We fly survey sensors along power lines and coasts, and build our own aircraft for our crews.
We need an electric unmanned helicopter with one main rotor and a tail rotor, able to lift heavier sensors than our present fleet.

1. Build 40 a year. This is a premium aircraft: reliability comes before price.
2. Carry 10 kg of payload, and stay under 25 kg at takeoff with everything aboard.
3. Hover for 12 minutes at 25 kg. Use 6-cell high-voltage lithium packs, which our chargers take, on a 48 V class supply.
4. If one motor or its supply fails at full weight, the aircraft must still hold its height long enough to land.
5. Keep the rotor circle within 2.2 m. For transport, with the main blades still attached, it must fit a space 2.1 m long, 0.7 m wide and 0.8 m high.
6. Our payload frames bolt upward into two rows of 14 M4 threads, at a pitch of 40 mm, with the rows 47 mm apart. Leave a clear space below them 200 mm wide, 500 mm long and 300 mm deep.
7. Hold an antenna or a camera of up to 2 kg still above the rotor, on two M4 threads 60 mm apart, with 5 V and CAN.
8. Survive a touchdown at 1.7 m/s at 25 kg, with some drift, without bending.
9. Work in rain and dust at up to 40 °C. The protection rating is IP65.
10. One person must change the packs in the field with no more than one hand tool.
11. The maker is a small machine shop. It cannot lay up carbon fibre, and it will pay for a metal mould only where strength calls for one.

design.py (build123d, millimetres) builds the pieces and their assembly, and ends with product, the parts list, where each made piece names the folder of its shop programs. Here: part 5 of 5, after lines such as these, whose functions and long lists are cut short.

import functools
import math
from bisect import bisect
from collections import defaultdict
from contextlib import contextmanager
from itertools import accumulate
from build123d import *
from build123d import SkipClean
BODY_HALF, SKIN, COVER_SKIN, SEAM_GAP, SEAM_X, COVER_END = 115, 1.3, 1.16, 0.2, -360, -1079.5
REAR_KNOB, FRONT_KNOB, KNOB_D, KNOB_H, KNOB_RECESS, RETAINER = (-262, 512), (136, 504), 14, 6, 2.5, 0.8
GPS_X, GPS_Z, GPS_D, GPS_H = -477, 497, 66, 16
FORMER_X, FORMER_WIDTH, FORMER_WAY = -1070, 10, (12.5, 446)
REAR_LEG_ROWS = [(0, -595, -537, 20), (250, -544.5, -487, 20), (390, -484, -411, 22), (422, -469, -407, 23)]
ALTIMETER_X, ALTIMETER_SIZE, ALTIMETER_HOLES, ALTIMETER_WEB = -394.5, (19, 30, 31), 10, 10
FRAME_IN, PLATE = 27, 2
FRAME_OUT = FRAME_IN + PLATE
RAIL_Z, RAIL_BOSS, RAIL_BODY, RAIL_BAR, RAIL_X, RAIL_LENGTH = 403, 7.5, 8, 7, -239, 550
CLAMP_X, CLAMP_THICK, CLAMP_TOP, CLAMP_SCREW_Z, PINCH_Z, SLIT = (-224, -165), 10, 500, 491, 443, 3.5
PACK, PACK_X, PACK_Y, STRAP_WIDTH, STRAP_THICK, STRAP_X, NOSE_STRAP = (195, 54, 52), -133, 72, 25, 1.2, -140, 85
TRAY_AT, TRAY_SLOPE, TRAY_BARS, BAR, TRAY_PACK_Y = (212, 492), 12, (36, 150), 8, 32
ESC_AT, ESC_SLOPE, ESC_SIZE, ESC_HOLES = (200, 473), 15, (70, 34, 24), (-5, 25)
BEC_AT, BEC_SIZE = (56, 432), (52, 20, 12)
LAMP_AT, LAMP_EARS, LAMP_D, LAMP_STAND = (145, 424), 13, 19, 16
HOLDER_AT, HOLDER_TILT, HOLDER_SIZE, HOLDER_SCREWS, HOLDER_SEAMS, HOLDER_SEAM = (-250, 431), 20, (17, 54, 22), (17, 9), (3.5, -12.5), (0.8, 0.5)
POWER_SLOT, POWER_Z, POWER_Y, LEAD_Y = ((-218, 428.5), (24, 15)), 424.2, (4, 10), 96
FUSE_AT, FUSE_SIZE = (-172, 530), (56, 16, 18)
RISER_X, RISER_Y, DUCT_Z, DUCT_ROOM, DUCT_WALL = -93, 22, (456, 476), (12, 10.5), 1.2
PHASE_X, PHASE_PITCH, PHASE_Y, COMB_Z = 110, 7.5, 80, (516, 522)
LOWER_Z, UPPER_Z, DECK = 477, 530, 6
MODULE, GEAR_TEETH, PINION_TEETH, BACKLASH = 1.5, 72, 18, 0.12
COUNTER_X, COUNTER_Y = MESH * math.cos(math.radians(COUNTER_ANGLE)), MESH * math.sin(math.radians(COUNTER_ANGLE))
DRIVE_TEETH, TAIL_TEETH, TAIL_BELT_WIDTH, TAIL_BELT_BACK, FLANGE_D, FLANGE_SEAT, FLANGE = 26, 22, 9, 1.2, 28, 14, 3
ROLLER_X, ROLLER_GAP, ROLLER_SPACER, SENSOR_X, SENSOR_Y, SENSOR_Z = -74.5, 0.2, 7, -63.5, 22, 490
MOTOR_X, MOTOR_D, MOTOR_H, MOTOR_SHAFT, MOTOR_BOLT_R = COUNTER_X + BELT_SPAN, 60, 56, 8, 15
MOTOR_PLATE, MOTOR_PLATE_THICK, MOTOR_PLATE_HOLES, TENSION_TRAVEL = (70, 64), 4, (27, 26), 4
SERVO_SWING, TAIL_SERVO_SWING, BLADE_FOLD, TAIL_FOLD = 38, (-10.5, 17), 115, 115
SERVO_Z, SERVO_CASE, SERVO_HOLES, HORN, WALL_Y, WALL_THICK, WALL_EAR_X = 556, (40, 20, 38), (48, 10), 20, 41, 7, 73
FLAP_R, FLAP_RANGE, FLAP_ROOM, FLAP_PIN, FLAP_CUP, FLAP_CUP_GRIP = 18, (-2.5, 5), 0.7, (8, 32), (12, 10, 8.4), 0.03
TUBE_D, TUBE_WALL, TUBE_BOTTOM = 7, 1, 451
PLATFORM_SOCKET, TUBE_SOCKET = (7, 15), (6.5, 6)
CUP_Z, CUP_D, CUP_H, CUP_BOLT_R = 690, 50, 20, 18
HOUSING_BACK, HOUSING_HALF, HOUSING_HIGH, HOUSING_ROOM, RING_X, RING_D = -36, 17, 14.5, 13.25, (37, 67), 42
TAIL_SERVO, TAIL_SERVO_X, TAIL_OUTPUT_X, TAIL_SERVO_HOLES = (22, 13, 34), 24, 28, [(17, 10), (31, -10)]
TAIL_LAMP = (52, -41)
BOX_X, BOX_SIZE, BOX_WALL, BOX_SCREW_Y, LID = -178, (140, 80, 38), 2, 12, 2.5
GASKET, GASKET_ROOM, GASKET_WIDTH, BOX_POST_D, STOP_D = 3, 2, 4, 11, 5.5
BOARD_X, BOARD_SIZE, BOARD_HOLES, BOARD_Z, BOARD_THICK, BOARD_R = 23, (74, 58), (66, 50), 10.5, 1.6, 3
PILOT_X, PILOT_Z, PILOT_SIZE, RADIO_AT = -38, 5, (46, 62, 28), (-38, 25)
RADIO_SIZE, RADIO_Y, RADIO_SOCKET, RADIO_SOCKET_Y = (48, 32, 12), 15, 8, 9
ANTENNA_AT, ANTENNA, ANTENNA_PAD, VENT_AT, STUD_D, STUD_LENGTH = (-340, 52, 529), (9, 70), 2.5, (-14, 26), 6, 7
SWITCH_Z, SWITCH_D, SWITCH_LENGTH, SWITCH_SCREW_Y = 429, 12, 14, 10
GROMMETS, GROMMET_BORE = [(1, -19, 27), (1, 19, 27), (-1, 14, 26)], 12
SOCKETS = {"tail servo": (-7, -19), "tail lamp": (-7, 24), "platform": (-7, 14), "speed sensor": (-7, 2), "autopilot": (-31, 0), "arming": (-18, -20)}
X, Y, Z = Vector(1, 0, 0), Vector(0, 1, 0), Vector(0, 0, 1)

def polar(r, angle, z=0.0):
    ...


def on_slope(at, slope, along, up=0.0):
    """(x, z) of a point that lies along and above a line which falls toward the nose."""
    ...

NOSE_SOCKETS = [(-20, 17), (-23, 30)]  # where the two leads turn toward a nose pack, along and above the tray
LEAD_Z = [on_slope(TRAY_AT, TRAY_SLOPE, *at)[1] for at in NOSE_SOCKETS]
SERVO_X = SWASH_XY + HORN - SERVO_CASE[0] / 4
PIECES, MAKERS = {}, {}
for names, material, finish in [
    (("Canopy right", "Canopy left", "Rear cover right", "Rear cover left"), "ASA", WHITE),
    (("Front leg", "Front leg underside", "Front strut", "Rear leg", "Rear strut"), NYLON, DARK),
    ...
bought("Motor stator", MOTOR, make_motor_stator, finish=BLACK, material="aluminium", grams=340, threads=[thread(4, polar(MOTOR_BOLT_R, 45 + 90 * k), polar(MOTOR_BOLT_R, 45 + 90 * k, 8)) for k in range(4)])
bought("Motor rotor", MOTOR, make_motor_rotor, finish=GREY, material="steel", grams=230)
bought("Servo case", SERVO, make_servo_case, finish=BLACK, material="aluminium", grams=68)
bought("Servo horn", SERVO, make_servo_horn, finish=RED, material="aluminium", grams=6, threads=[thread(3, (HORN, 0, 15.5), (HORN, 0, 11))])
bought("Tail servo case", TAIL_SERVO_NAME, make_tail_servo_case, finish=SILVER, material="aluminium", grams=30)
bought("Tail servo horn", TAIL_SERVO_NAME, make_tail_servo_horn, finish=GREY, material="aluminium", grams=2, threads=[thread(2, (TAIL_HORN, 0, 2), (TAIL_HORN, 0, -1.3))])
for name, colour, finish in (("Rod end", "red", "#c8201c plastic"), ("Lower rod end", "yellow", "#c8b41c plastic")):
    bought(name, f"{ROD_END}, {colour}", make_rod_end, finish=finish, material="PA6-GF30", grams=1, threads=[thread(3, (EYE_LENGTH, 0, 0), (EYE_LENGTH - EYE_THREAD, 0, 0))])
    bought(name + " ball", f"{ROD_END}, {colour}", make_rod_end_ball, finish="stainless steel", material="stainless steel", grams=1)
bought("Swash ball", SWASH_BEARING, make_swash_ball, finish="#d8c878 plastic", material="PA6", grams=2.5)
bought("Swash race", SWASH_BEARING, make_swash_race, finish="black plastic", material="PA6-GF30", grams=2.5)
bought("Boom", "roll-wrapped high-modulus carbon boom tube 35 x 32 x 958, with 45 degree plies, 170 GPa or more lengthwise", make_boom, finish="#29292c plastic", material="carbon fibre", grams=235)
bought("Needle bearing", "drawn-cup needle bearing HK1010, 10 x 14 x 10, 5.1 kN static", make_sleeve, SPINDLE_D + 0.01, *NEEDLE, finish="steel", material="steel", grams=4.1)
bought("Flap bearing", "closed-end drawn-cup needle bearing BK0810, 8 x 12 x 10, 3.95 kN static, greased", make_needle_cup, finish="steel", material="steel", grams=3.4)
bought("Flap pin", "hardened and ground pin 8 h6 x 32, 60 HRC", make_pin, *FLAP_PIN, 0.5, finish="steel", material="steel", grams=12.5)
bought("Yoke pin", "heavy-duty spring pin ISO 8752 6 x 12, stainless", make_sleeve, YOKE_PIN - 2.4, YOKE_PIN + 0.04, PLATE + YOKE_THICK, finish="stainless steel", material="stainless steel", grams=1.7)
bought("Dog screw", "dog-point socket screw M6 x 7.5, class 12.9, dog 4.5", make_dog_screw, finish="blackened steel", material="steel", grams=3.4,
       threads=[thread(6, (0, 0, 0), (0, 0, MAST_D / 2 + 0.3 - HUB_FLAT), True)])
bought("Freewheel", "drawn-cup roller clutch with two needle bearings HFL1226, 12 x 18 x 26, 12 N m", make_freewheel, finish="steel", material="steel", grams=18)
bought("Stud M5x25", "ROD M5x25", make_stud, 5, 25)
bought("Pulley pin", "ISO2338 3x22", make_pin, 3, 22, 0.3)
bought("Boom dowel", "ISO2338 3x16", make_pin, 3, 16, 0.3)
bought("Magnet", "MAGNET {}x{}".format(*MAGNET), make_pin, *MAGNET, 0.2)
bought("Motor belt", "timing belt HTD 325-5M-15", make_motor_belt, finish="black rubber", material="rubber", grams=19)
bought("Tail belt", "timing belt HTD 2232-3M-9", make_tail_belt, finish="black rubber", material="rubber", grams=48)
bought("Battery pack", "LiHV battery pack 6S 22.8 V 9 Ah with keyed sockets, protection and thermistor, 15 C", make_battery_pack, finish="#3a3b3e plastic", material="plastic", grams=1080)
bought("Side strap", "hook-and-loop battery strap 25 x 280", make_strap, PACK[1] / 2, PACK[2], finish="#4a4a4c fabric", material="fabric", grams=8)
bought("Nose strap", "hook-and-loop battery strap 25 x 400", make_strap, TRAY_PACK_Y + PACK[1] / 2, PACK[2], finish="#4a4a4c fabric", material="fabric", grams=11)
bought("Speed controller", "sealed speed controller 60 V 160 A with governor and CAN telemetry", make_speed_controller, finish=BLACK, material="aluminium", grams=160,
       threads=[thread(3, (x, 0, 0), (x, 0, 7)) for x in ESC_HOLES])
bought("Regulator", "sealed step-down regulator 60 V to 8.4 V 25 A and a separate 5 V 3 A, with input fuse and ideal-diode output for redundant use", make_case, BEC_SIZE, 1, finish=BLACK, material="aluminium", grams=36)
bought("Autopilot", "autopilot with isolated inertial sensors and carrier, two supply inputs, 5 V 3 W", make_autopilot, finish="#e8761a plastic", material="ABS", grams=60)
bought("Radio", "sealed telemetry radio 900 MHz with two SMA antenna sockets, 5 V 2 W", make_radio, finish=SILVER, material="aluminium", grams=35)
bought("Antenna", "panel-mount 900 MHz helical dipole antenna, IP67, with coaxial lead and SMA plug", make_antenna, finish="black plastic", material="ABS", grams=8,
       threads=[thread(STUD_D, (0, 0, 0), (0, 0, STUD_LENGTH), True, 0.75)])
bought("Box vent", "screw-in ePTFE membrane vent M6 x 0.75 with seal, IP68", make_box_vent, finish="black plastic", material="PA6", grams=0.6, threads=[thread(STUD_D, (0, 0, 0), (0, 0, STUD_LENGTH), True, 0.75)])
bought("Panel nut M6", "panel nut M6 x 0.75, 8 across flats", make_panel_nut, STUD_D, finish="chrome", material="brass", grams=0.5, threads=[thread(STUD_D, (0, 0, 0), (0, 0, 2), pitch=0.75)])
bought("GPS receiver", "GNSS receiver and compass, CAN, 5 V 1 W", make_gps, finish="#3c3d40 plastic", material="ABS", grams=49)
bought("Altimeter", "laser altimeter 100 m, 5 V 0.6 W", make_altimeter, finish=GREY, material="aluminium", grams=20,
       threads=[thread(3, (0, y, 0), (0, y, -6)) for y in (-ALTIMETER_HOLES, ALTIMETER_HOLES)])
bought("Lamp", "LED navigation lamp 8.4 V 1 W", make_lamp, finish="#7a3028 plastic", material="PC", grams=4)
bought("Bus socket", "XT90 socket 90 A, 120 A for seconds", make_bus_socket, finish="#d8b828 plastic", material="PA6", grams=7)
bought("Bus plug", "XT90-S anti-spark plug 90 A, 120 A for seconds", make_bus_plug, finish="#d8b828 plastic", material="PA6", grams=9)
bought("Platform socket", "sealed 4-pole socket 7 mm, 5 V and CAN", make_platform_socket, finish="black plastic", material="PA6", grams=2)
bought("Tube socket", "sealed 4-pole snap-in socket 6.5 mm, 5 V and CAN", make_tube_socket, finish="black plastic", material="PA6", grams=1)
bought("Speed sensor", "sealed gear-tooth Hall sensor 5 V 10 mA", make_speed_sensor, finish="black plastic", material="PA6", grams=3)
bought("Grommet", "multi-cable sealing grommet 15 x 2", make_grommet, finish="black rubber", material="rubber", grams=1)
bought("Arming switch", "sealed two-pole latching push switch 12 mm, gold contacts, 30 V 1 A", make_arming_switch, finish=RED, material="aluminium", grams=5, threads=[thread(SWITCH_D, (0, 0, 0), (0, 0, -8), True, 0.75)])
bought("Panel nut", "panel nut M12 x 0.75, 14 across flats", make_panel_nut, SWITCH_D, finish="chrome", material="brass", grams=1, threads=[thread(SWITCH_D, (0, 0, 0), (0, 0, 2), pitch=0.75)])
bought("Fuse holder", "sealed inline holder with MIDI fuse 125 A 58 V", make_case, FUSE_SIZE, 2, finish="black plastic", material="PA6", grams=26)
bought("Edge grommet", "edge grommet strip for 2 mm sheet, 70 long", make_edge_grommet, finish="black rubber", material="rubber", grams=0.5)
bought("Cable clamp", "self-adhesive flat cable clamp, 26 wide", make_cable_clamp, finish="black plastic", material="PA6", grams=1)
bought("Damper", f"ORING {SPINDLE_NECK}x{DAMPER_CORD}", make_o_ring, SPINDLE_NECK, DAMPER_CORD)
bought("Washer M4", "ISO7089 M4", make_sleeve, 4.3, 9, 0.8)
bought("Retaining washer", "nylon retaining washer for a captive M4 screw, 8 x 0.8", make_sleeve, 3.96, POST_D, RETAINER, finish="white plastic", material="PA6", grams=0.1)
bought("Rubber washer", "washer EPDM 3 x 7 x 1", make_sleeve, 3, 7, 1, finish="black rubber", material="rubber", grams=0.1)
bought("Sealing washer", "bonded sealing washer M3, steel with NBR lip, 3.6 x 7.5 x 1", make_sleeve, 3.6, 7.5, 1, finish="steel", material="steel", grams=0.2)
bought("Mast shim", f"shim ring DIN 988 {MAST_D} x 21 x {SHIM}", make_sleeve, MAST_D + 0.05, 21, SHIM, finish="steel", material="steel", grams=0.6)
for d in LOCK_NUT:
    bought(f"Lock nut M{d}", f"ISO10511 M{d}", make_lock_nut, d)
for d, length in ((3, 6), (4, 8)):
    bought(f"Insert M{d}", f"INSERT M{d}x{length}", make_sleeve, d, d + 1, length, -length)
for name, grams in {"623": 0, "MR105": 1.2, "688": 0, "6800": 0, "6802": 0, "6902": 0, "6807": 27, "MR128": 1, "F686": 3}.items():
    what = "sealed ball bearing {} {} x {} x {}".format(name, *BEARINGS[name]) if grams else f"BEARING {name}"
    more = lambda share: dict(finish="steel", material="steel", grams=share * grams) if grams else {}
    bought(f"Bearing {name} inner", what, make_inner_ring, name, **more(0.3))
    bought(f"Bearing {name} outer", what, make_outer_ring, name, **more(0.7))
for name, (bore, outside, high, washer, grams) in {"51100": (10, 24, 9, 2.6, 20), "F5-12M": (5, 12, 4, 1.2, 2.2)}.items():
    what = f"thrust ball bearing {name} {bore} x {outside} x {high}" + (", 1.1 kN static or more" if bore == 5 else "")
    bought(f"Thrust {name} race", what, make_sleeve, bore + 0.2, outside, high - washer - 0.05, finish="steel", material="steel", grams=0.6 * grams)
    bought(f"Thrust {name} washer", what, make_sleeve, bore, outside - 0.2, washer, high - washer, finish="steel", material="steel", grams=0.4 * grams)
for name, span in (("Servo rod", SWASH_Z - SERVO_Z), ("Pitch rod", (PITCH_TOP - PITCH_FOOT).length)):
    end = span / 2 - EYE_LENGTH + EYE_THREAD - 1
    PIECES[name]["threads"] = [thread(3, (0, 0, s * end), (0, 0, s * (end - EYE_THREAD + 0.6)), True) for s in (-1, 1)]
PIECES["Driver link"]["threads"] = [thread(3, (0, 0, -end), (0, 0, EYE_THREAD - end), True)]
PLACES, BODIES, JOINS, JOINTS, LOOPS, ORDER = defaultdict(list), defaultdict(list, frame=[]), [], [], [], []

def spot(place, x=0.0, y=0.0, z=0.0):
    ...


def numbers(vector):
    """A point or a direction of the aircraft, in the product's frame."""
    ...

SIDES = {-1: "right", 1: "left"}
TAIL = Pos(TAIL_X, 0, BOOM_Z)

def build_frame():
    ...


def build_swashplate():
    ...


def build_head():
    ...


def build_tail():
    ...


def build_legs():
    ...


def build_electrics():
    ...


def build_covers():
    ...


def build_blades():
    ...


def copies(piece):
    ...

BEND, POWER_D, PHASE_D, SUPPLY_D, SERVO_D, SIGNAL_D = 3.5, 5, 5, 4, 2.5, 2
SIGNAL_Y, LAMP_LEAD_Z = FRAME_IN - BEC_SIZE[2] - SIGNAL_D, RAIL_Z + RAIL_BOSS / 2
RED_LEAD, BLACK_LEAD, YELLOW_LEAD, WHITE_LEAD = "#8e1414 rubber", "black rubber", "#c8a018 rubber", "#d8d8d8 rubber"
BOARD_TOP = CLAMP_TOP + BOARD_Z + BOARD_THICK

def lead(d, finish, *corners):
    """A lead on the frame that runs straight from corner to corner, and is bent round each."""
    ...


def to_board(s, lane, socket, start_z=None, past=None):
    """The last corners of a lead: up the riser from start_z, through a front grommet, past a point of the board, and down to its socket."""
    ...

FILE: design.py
def power_leads(s):
    """One bus: its two packs in series through the fuse, the plug, the controller and its motor."""
    side = lambda x_z, y: (x_z[0], s * y, x_z[1])
    plug = lambda along, up, y=FRAME_OUT + HOLDER_SIZE[2] / 2: side(on_slope(HOLDER_AT, -HOLDER_TILT, along, up - 9), y)
    to_nose = lambda along, up: [side(on_slope(TRAY_AT, TRAY_SLOPE, u, up), y) for u, y in ((along, LEAD_Y), (along, 45), (0, 45))]
    clip = LEAD_Z[1] - FRONT_KNOB[1] + REAR_KNOB[1]
    fuse = lambda along: (FUSE_AT[0] + along, s * (BOX_SIZE[1] + FUSE_SIZE[2]) / 2, FUSE_AT[1])
    esc = lambda along, up, y=39: side(on_slope(ESC_AT, ESC_SLOPE, along, up), y)
    mouth, back, pack, end = HOLDER_SIZE[0] / 2, -HOLDER_SIZE[0] / 2 - 19, PACK[0] / 2, ESC_SIZE[0] / 2
    yield lead(POWER_D, RED_LEAD, plug(back, -5.5), plug(back - 34, -5.5), (-300, s * 54, 457), (-262, s * 54, 467), (PACK_X - pack, s * 54, 467))
    yield lead(POWER_D, BLACK_LEAD, plug(back, 5.5), plug(back - 28, 5.5), (-294, s * 40, 500), (-294, s * LEAD_Y, clip), (-235, s * LEAD_Y, clip), (-170, s * LEAD_Y, LEAD_Z[1]), *to_nose(*NOSE_SOCKETS[1]))
    yield lead(POWER_D, RED_LEAD, (PACK_X - pack, s * 86, 494), (-250, s * 86, 494), (-250, s * 68, FUSE_AT[1]), fuse(-45), fuse(-FUSE_SIZE[0] / 2))
    yield lead(POWER_D, RED_LEAD, fuse(FUSE_SIZE[0] / 2), fuse(45), (-75, s * 86, 525), (-25, s * 86, 525), (30, s * LEAD_Y, LEAD_Z[0]), *to_nose(*NOSE_SOCKETS[0]))
    for finish, up, y in ((RED_LEAD, -1, POWER_Y[1]), (BLACK_LEAD, 1, POWER_Y[0])):
        yield lead(POWER_D, finish, plug(mouth, 5.5 * up), plug(mouth + 9.5, 5.5 * up), (-196 + 4 * up, s * y, 427.8 + 2 * up), (-160, s * y, POWER_Z), (120, s * y, POWER_Z), (185, s * y, 444), (255, s * y, 444),
                   esc(end + 60, 7 * up - 1, y), esc(end + 60, 7 * up - 1, 46), esc(end, 7 * up - 1, 46))
    for k, finish in enumerate((YELLOW_LEAD, BLACK_LEAD, RED_LEAD), -1):
        base, x, y = Vector(MOTOR_X, s * COUNTER_Y) + polar(MOTOR_D / 2, s * (126 - 11 * k), UPPER_Z + DECK + MOTOR_PLATE_THICK + 6), PHASE_X + k * PHASE_PITCH, 39 + 5.4 * k
        yield lead(PHASE_D, finish, base, (x, s * PHASE_Y, base.Z), (x, s * PHASE_Y, 490), (104 + 4 * k, s * (y + 18), 443), (150, s * y, 443), esc(-end - 29, 5, y), esc(-end, 5, y))


def side_leads(s):
    """What joins one side's controller, regulator, servos and lamp to the servo board."""
    x, z, y, half = *BEC_AT, FRAME_IN - BEC_SIZE[2] / 2, BEC_SIZE[0] / 2
    yield lead(SUPPLY_D, RED_LEAD, (175, s * FRAME_OUT, 468), (175, s * 12, 468), (125, s * y, z), (x + half, s * y, z))
    yield lead(SUPPLY_D, RED_LEAD, (x - half, s * y, z), (x - half - 6, s * y, z), (8, s * 19, 427), *to_board(s, "supply", "supply", 427))
    yield lead(SIGNAL_D, WHITE_LEAD, (169, s * FRAME_OUT, 472), (169, s * 14.5, 472), (110, s * SIGNAL_Y, 438), (-30, s * SIGNAL_Y, 438), *to_board(s, "controller", "controller", 438))
    lamp = (LAMP_AT[0], s * (FRAME_OUT + LAMP_STAND + 3.5))
    yield lead(SIGNAL_D, RED_LEAD, (*lamp, LAMP_AT[1] - LAMP_D / 2 + 0.3), (*lamp, LAMP_LEAD_Z), (LAMP_AT[0], s * 15, LAMP_LEAD_Z), (LAMP_AT[0], s * 15, 431),
               (110, s * SIGNAL_Y, 431), (-30, s * SIGNAL_Y, 431), *to_board(s, "lamp", "lamp", 431, (31, 10)))
    y, half = WALL_Y + WALL_THICK + 23, SERVO_CASE[0] / 2
    yield lead(SERVO_D, BLACK_LEAD, (SERVO_X - half, s * y, SERVO_Z), (6, s * y, SERVO_Z), (-14, s * (y + 10), SERVO_Z), (RISER_X, s * (y + 10), SERVO_Z), *to_board(s, "front servo", "front servo"))
    yield lead(SERVO_D, BLACK_LEAD, (-SERVO_X - half, s * y, SERVO_Z), (RISER_X + 6, s * y, SERVO_Z), *to_board(s, "rear servo", "rear servo"))


def along_boom(s):
    """Corners under the rear cover: past the leg clamps and under the boom clamps."""
    return [(-520, s * FORMER_WAY[0], 441), (-400, s * FORMER_WAY[0], 441), (-380, s * FORMER_WAY[0], 452), (-256, s * FORMER_WAY[0], 452), (-240, s * FORMER_WAY[0], 435.5), (-155, s * FORMER_WAY[0], 435.5), (-130, s * 14, 443)]


def avionics_leads():
    way_y, way_z = FORMER_WAY
    servo = spot(TAIL, TAIL_SERVO_X + TAIL_SERVO[0] / 2, -HOUSING_HALF - 7, -10)
    yield lead(SERVO_D, WHITE_LEAD, servo, servo + X * 7, (COVER_END - 6, -way_y, way_z), (FORMER_X + 30, -way_y, way_z), *along_boom(-1), *to_board(-1, "tail", "tail servo", 443))
    lamp = spot(TAIL, TAIL_LAMP[0] + LAMP_D / 2 - 0.3, -7 - PLATE - 3.5, TAIL_LAMP[1])
    yield lead(SIGNAL_D, RED_LEAD, lamp, lamp + X * 24, (-1040, 0, 436), (-1010, 0, 441), *along_boom(1), *to_board(1, "tail", "tail lamp", 443, (7, 17)))
    yield lead(SERVO_D, BLACK_LEAD, (0, 0, CUP_Z + CUP_H), (0, 0, TUBE_BOTTOM + 5))
    yield lead(SERVO_D, BLACK_LEAD, (0, 0, TUBE_BOTTOM - TUBE_SOCKET[1]), (0, 0, 435), (-30, 0, 435), *to_board(1, "platform", "platform", 446))
    rise = to_board(1, "sensor", "speed sensor")
    yield lead(SIGNAL_D, WHITE_LEAD, (SENSOR_X - 9.5, SENSOR_Y - 3, SENSOR_Z), (rise[0][0], SENSOR_Y - 3, SENSOR_Z), *rise)
    pilot, top = BOX_X + PILOT_X, CLAMP_TOP + BOX_SIZE[2] + GASKET_ROOM + LID
    from_behind = lambda up: [(x, GROMMETS[2][1], CLAMP_TOP + GROMMETS[2][2] + up) for x in (-290, pilot - 19)]
    yield lead(SERVO_D, BLACK_LEAD, (GPS_X + GPS_D / 2, 0, GPS_Z + 8), (-420, 0, GPS_Z + 8), *from_behind(2))
    yield lead(SERVO_D, BLACK_LEAD, (ALTIMETER_X, 0, REAR_LEG_ROWS[-1][0]), (ALTIMETER_X, 0, 438), (-368, 14, 444), (-352, 23, 458), (-330, 23, 482), *from_behind(-2))
    yield lead(SERVO_D, BLACK_LEAD, (BOX_X + RADIO_AT[0], RADIO_AT[1], top), (BOX_X + RADIO_AT[0], RADIO_AT[1], CLAMP_TOP + PILOT_Z + 10))
    for s in SIDES:
        stud, sma = Vector(ANTENNA_AT[0] + STUD_D / 2, s * ANTENNA_AT[1], ANTENNA_AT[2] + STUD_LENGTH - 1.2), Vector(BOX_X + RADIO_AT[0] - RADIO_SIZE[0] / 2 - RADIO_SOCKET, RADIO_Y + s * RADIO_SOCKET_Y, top + RADIO_SIZE[2] / 2)
        yield lead(SIGNAL_D, BLACK_LEAD, stud, stud + X * 15, sma - X * 25, sma)
    socket = lambda name, z, y=0: (BOX_X + BOARD_X + SOCKETS[name][0], SOCKETS[name][1] + y, z)
    for finish, y in ((RED_LEAD, -5), (WHITE_LEAD, 0), (BLACK_LEAD, 5)):
        yield lead(SERVO_D, finish, (pilot + 19, y, BOARD_TOP + 15), socket("autopilot", BOARD_TOP + 15, y), socket("autopilot", BOARD_TOP, y))
    yield lead(SIGNAL_D, RED_LEAD, (RAIL_X - PLATE + SWITCH_LENGTH, 0, SWITCH_Z), (-170, 0, SWITCH_Z), (-110, 0, 447), *to_board(-1, "platform", "arming", 447, (8, 3)))


SERVOS = {f"{where} {side} servo": (end, s) for s, side in SIDES.items() for end, where in ((1, "front"), (-1, "rear"))}
# collective, forward cyclic, sideways cyclic and tail, as degrees of the servos; then the blades' coning
FLIGHT = [(25, 0, 0, TAIL_SERVO_SWING[1], 2), (20, 15, 0, 8, 1.5), (12, -15, 0, TAIL_SERVO_SWING[0], 3), (12, 0, 15, 8, 1.5), (-7, 0, -15, 12, 0.5), (-7, 0, 0, 0, 0)]


def flight(turn, collective, forward, sideways, tail, coning):
    """One turn of the rotor. Three servos set the swashplate and the fourth goes with them; the links don't spin about their length."""
    mixed = {name: collective - end * forward + s * sideways for name, (end, s) in list(SERVOS.items())[:3]}
    links = {j["name"] + ".turn": 0 for j in JOINTS if j["type"] == "ball" and "link" in j["name"]}
    flaps = {f"blade flap {k}": coning for k in (1, 2, 3)}
    return {"move": {"main rotor": 360 * turn, **mixed, "tail servo": tail, **flaps, **links}, "seconds": 1, "steady": True}


if __name__ == "__main__":
    for stage in (build_frame, build_swashplate, build_head, build_tail, build_legs, build_electrics, build_covers, build_blades):
        stage()
    assembly = Compound(children=[
        *copies("Side plate"),  # Side plate
        *copies("Battery bracket"),  # Battery bracket
        *copies("Button screw M3x8"),  # Button screw M3x8
        *copies("Speed controller"),  # Speed controller
        *copies("Regulator"),  # Regulator
        *copies("Lead duct"),  # Lead duct
        *copies("Edge grommet"),  # Edge grommet
        *copies("Lamp stand"),  # Lamp stand
        *copies("Lamp"),  # Lamp
        *copies("Plug holder"),  # Plug holder
        *copies("Button screw M3x25"),  # Button screw M3x25
        *copies("Lock nut M3"),  # Lock nut M3
        *copies("Button screw M3x30"),  # Button screw M3x30
        *copies("Leg arch"),  # Leg arch
        *copies("Leg yoke"),  # Leg yoke
        *copies("Shanked bolt M5x55"),  # Shanked bolt M5x55
        *copies("Yoke pin"),  # Yoke pin
        *copies("Lock nut M5"),  # Lock nut M5
        *copies("Button screw M4x10"),  # Button screw M4x10
        *copies("Payload rail"),  # Payload rail
        *copies("Cable clamp"),  # Cable clamp
        *copies("Button screw M3x6"),  # Button screw M3x6
        *copies("Tube anchor"),  # Tube anchor
        *copies("Boom clamp"),  # Boom clamp
        *copies("Cross bar"),  # Cross bar
        *copies("Frame spacer"),  # Frame spacer
        *copies("Stud M5x25"),  # Stud M5x25
        *copies("Rear post"),  # Rear post
        *copies("Lead clip"),  # Lead clip
        *copies("Lower deck"),  # Lower deck
        *copies("Deck post"),  # Deck post
        *copies("Button screw M4x14"),  # Button screw M4x14
        *copies("Bearing 6802 inner"),  # Bearing 6802 inner
        *copies("Bearing 6802 outer"),  # Bearing 6802 outer
        *copies("Bearing 6800 inner"),  # Bearing 6800 inner
        *copies("Bearing 6800 outer"),  # Bearing 6800 outer
        *copies("Bearing 688 inner"),  # Bearing 688 inner
        *copies("Bearing 688 outer"),  # Bearing 688 outer
        *copies("Mast"),  # Mast
        *copies("Gear hub"),  # Gear hub
        *copies("Main gear"),  # Main gear
        *copies("Button screw M4x12"),  # Button screw M4x12
        *copies("Dog screw"),  # Dog screw
        *copies("Mast shim"),  # Mast shim
        *copies("Mast sleeve"),  # Mast sleeve
        *copies("Tail pinion"),  # Tail pinion
        *copies("Speed sensor"),  # Speed sensor
        *copies("Cap screw M3x8"),  # Cap screw M3x8
        *copies("Drive pulley"),  # Drive pulley
        *copies("Belt flange"),  # Belt flange
        *copies("Set screw M4x5"),  # Set screw M4x5
        *copies("Roller spacer"),  # Roller spacer
        *copies("Bearing 623 inner"),  # Bearing 623 inner
        *copies("Bearing 623 outer"),  # Bearing 623 outer
        *copies("Cap screw M3x16"),  # Cap screw M3x16
        *copies("Countershaft"),  # Countershaft
        *copies("Pinion"),  # Pinion
        *copies("Freewheel"),  # Freewheel
        *copies("Big pulley"),  # Big pulley
        *copies("Pulley pin"),  # Pulley pin
        *copies("Motor belt"),  # Motor belt
        *copies("Upper deck"),  # Upper deck
        *copies("Post hanger"),  # Post hanger
        *copies("Phase comb"),  # Phase comb
        *copies("Front post"),  # Front post
        *copies("Cap screw M4x18"),  # Cap screw M4x18
        *copies("Mast tower"),  # Mast tower
        *copies("Bearing 6902 inner"),  # Bearing 6902 inner
        *copies("Bearing 6902 outer"),  # Bearing 6902 outer
        *copies("Cap screw M3x10"),  # Cap screw M3x10
        *copies("Motor stator"),  # Motor stator
        *copies("Motor rotor"),  # Motor rotor
        *copies("Motor plate"),  # Motor plate
        *copies("Cap screw M4x10"),  # Cap screw M4x10
        *copies("Motor pulley"),  # Motor pulley
        *copies("Motor flange"),  # Motor flange
        *copies("Set screw M4x6"),  # Set screw M4x6
        *copies("Upper swash"),  # Upper swash
        *copies("Swash race"),  # Swash race
        *copies("Swash ball"),  # Swash ball
        *copies("Bearing 6807 inner"),  # Bearing 6807 inner
        *copies("Bearing 6807 outer"),  # Bearing 6807 outer
        *copies("Lower swash"),  # Lower swash
        *copies("Swash guide"),  # Swash guide
        *copies("Guide sleeve"),  # Guide sleeve
        *copies("Shoulder screw 4x30"),  # Shoulder screw 4x30
        *copies("Servo wall"),  # Servo wall
        *copies("Servo case"),  # Servo case
        *copies("Servo horn"),  # Servo horn
        *copies("Rod end"),  # Rod end
        *copies("Rod end ball"),  # Rod end ball
        *copies("Cap screw M3x14"),  # Cap screw M3x14
        *copies("Servo rod"),  # Servo rod
        *copies("Rotor hub"),  # Rotor hub
        *copies("Spindle"),  # Spindle
        *copies("Flap pin"),  # Flap pin
        *copies("Flap bearing"),  # Flap bearing
        *copies("Damper"),  # Damper
        *copies("Flap stop"),  # Flap stop
        *copies("Grip washer"),  # Grip washer
        *copies("Bearing cartridge"),  # Bearing cartridge
        *copies("Needle bearing"),  # Needle bearing
        *copies("Thrust 51100 race"),  # Thrust 51100 race
        *copies("Thrust 51100 washer"),  # Thrust 51100 washer
        *copies("Spindle washer"),  # Spindle washer
        *copies("Cap screw M6x14"),  # Cap screw M6x14
        *copies("Blade grip"),  # Blade grip
        *copies("Shanked bolt M4x36"),  # Shanked bolt M4x36
        *copies("Lock nut M4"),  # Lock nut M4
        *copies("Pitch arm"),  # Pitch arm
        *copies("Pitch rod"),  # Pitch rod
        *copies("Lower rod end"),  # Lower rod end
        *copies("Lower rod end ball"),  # Lower rod end ball
        *copies("Driver arm"),  # Driver arm
        *copies("Shoulder screw 4x4"),  # Shoulder screw 4x4
        *copies("Driver link"),  # Driver link
        *copies("Shoulder screw 3x8"),  # Shoulder screw 3x8
        *copies("Cap screw M4x35"),  # Cap screw M4x35
        *copies("Platform"),  # Platform
        *copies("Insert M4"),  # Insert M4
        *copies("Insert M3"),  # Insert M3
        *copies("Platform socket"),  # Platform socket
        *copies("Platform cup"),  # Platform cup
        *copies("Platform tube"),  # Platform tube
        *copies("Tube socket"),  # Tube socket
        *copies("Set screw M4x8"),  # Set screw M4x8
        *copies("Boom dowel"),  # Boom dowel
        *copies("Boom"),  # Boom
        *copies("Cap screw M4x65"),  # Cap screw M4x65
        *copies("Leg clamp"),  # Leg clamp
        *copies("Cover former"),  # Cover former
        *copies("Tail housing"),  # Tail housing
        *copies("Button screw M3x5"),  # Button screw M3x5
        *copies("Lamp plate"),  # Lamp plate
        *copies("Button screw M3x10"),  # Button screw M3x10
        *copies("Button screw M3x16"),  # Button screw M3x16
        *copies("Tail pulley"),  # Tail pulley
        *copies("Tail belt"),  # Tail belt
        *copies("Bearing F686 inner"),  # Bearing F686 inner
        *copies("Bearing F686 outer"),  # Bearing F686 outer
        *copies("Tail shaft"),  # Tail shaft
        *copies("Fin"),  # Fin
        *copies("Tail servo case"),  # Tail servo case
        *copies("Tail servo horn"),  # Tail servo horn
        *copies("Cap screw M2.5x14"),  # Cap screw M2.5x14
        *copies("Pitch sleeve"),  # Pitch sleeve
        *copies("Bearing MR128 inner"),  # Bearing MR128 inner
        *copies("Bearing MR128 outer"),  # Bearing MR128 outer
        *copies("Pitch ring"),  # Pitch ring
        *copies("Pitch spider"),  # Pitch spider
        *copies("Bellcrank"),  # Bellcrank
        *copies("Shoulder screw 4x10"),  # Shoulder screw 4x10
        *copies("Trunnion bush"),  # Trunnion bush

        *copies("Shoulder screw 3x4"),  # Shoulder screw 3x4
        *copies("Tail pushrod"),  # Tail pushrod
        *copies("Shoulder screw 3x3"),  # Shoulder screw 3x3
        *copies("Tail hub"),  # Tail hub
        *copies("Set screw M3x5"),  # Set screw M3x5
        *copies("Tail washer"),  # Tail washer
        *copies("Tail grip"),  # Tail grip
        *copies("Bearing MR105 inner"),  # Bearing MR105 inner
        *copies("Bearing MR105 outer"),  # Bearing MR105 outer
        *copies("Thrust F5-12M race"),  # Thrust F5-12M race
        *copies("Thrust F5-12M washer"),  # Thrust F5-12M washer
        *copies("Shoulder screw 5x16"),  # Shoulder screw 5x16
        *copies("Tail link"),  # Tail link
        *copies("Front strut"),  # Front strut
        *copies("Front leg underside"),  # Front leg underside
        *copies("Front leg"),  # Front leg
        *copies("Tapping screw 2.9x13"),  # Tapping screw 2.9x13
        *copies("Rear core"),  # Rear core
        *copies("Rear leg"),  # Rear leg
        *copies("Rear strut"),  # Rear strut
        *copies("Altimeter"),  # Altimeter
        *copies("Shanked bolt M5x52"),  # Shanked bolt M5x52
        *copies("Washer M4"),  # Washer M4
        *copies("Button screw M4x20"),  # Button screw M4x20
        *copies("Avionics box"),  # Avionics box
        *copies("Sealing washer"),  # Sealing washer
        *copies("Switch plate"),  # Switch plate
        *copies("Arming switch"),  # Arming switch
        *copies("Panel nut"),  # Panel nut
        *copies("Grommet"),  # Grommet
        *copies("Box vent"),  # Box vent
        *copies("Panel nut M6"),  # Panel nut M6
        *copies("Servo board"),  # Servo board
        *copies("Tapping screw 2.9x9.5"),  # Tapping screw 2.9x9.5
        *copies("Autopilot"),  # Autopilot
        *copies("Box gasket"),  # Box gasket
        *copies("Box lid"),  # Box lid
        *copies("Radio"),  # Radio
        *copies("GPS mount"),  # GPS mount
        *copies("Button screw M3x12"),  # Button screw M3x12
        *copies("GPS receiver"),  # GPS receiver
        *copies("Antenna mount"),  # Antenna mount
        *copies("Antenna"),  # Antenna
        *copies("Nose tray"),  # Nose tray
        *copies("Pack divider"),  # Pack divider
        *copies("Fuse holder"),  # Fuse holder
        *copies("Bus socket"),  # Bus socket
        *copies("Bus plug"),  # Bus plug
        *copies("Battery shelf"),  # Battery shelf
        *copies("Battery pack"),  # Battery pack
        *copies("Side strap"),  # Side strap
        *copies("Nose strap"),  # Nose strap
        *copies("Rear cover right"),  # Rear cover right
        *copies("Rubber washer"),  # Rubber washer
        *copies("Canopy right"),  # Canopy right
        *copies("Nose spine right"),  # Nose spine right
        *copies("Seam tab"),  # Seam tab
        *copies("Magnet"),  # Magnet
        *copies("Cover knob"),  # Cover knob
        *copies("Retaining washer"),  # Retaining washer
        *copies("Rear cover left"),  # Rear cover left
        *copies("Canopy left"),  # Canopy left
        *copies("Nose spine left"),  # Nose spine left
        *copies("Tail blade"),  # Tail blade
        *copies("Tail bush"),  # Tail bush
        *copies("Cheek bush"),  # Cheek bush
        *copies("Shanked bolt M3x24"),  # Shanked bolt M3x24
        *copies("Lower blade half"),  # Lower blade half
        *copies("Blade weight"),  # Blade weight
        *copies("Upper blade half"),  # Upper blade half
        *copies("Root doubler"),  # Root doubler
        *copies("Blade bush"),  # Blade bush
        *copies("Trim plug"),  # Trim plug
        *copies("Shanked bolt M6x40"),  # Shanked bolt M6x40
        *copies("Lock nut M6"),  # Lock nut M6
    ])
    product = {
        "name": "Velos V3 unmanned helicopter",
        "yearly": 40,
        "pieces": PIECES,
        "bodies": BODIES,
        "joins": JOINS,
        "joints": JOINTS,
        "loops": LOOPS,  # where a rod end closes one, its ball tilts 20 degrees at most
        "stops": [{"joint": f"blade flap {k}", "at": end, "between": [f"Spindle-{k}", f"Flap stop-{k}"]} for k in (1, 2, 3) for end in FLAP_RANGE],
        "couples": [
            *({"follows": f"{side} countershaft", "drive": "main rotor", "ratio": GEAR_TEETH / PINION_TEETH, "between": [f"Pinion-{k}", "Main gear-1"]} for k, side in enumerate(SIDES.values(), 1)),
            *({"follows": f"{side} motor", "drive": f"{side} countershaft", "between": [f"Motor pulley-{k}", f"Big pulley-{k}"], "belt": f"Motor belt-{k}"} for k, side in enumerate(SIDES.values(), 1)),
            {"follows": "tail drive", "drive": "main rotor", "ratio": GEAR_TEETH / PINION_TEETH, "between": ["Tail pinion-1", "Main gear-1"]},
            {"follows": "tail rotor", "drive": "tail drive", "ratio": DRIVE_TEETH / TAIL_TEETH, "between": ["Tail pulley-1", "Drive pulley-1"], "belt": "Tail belt-1"},
        ],
        "drives": [
            # Hover at 25 kg takes 19.5 N m. Both motors drive this joint, and either holds it alone; one is listed, with its own torque
            {"joint": "main rotor", "by": ["Motor stator-1", "Motor rotor-1"], "rated": 22, "peak": 33, "speed": 7500},
            *({"joint": name, "by": [f"Servo case-{k}", f"Servo horn-{k}"], "rated": 1.6, "peak": 3.2, "speed": 500} for k, name in enumerate(SERVOS, 1)),
            {"joint": "tail servo", "by": ["Tail servo case-1", "Tail servo horn-1"], "rated": 0.7, "peak": 1.5, "speed": 920},
        ],
        "tools": [{"on": "Payload rail-1", "at": numbers((0, 0, RAIL_Z)), "payload_kg": 10}],
        "carries": [{"on": ["Payload rail-1"], "newtons": 100}],
        "balances": True,
        # Hover at 25 kg draws 3.35 kW with the tail rotor and all losses: 73 A at 46 V, 80 A at 42 V. These packs last 12.5 minutes so; larger ones take the place of payload.
        # Buses, one a side: two 6S packs in series with a 125 A fuse between them, 52.2 V full, through an anti-spark plug and 6 mm2 leads.
        #   Each feeds its speed controller (60 V, 160 A), which drives its motor by three 6 mm2 leads.
        #   Nothing joins the two buses: a short or a pulled plug takes one motor and one regulator away, and the other side flies on alone with 80 A, or 120 A for seconds at its peak of 33 N m.
        # Servo rail, 8.4 V, 23 A with all servos stalled: from a 25 A regulator on each bus; both feed the servo board, and one that fails is cut off by its own ideal diode. Each servo and lamp has a fuse of its own.
        # Avionics, 5 V 2 A: from each regulator's separate output to one of the autopilot's two inputs, and through it to the receiver, altimeter and radio.
        #   A converter on the board feeds the platform. Two coaxial leads run from the radio to its antennas.
        # The controllers report volts, amps, charge drawn, speed and heat to the autopilot by CAN; a sensor at the tail pinion gives the rotor's speed behind the freewheels.
        # The autopilot's seven pulse outputs reach servos and controllers through the board. Each throttle passes while its pole of the arming switch is closed,
        #   or while the autopilot holds it in flight; the motors start and stop by radio, with nobody under the rotor.
        # The plugs are the isolators. There is no brake: the rotor must freewheel.
        # A signal or supply lead is one sleeved bundle of cores with a plug at its end, laced to the bus leads; plugs and lacing are left out
        "cables": [*(one for s in SIDES for one in (*power_leads(s), *side_leads(s))), *avionics_leads()],
        "order": ORDER,
        "show": [flight(k, *sticks) for k, sticks in enumerate(FLIGHT, 1)],
        # 10.5 kg empty, and four packs. The aircraft's IP65 rests on sealed units and the gasketed box; the belly and the mast's opening are open
        "spec": {"grams": 10500 + 4 * 1080, "volts": 48, "watts": 3350, "ip": 65, "size": [None, None, 730], "mates": [["Payload rail-1", "M4"]]},
    }
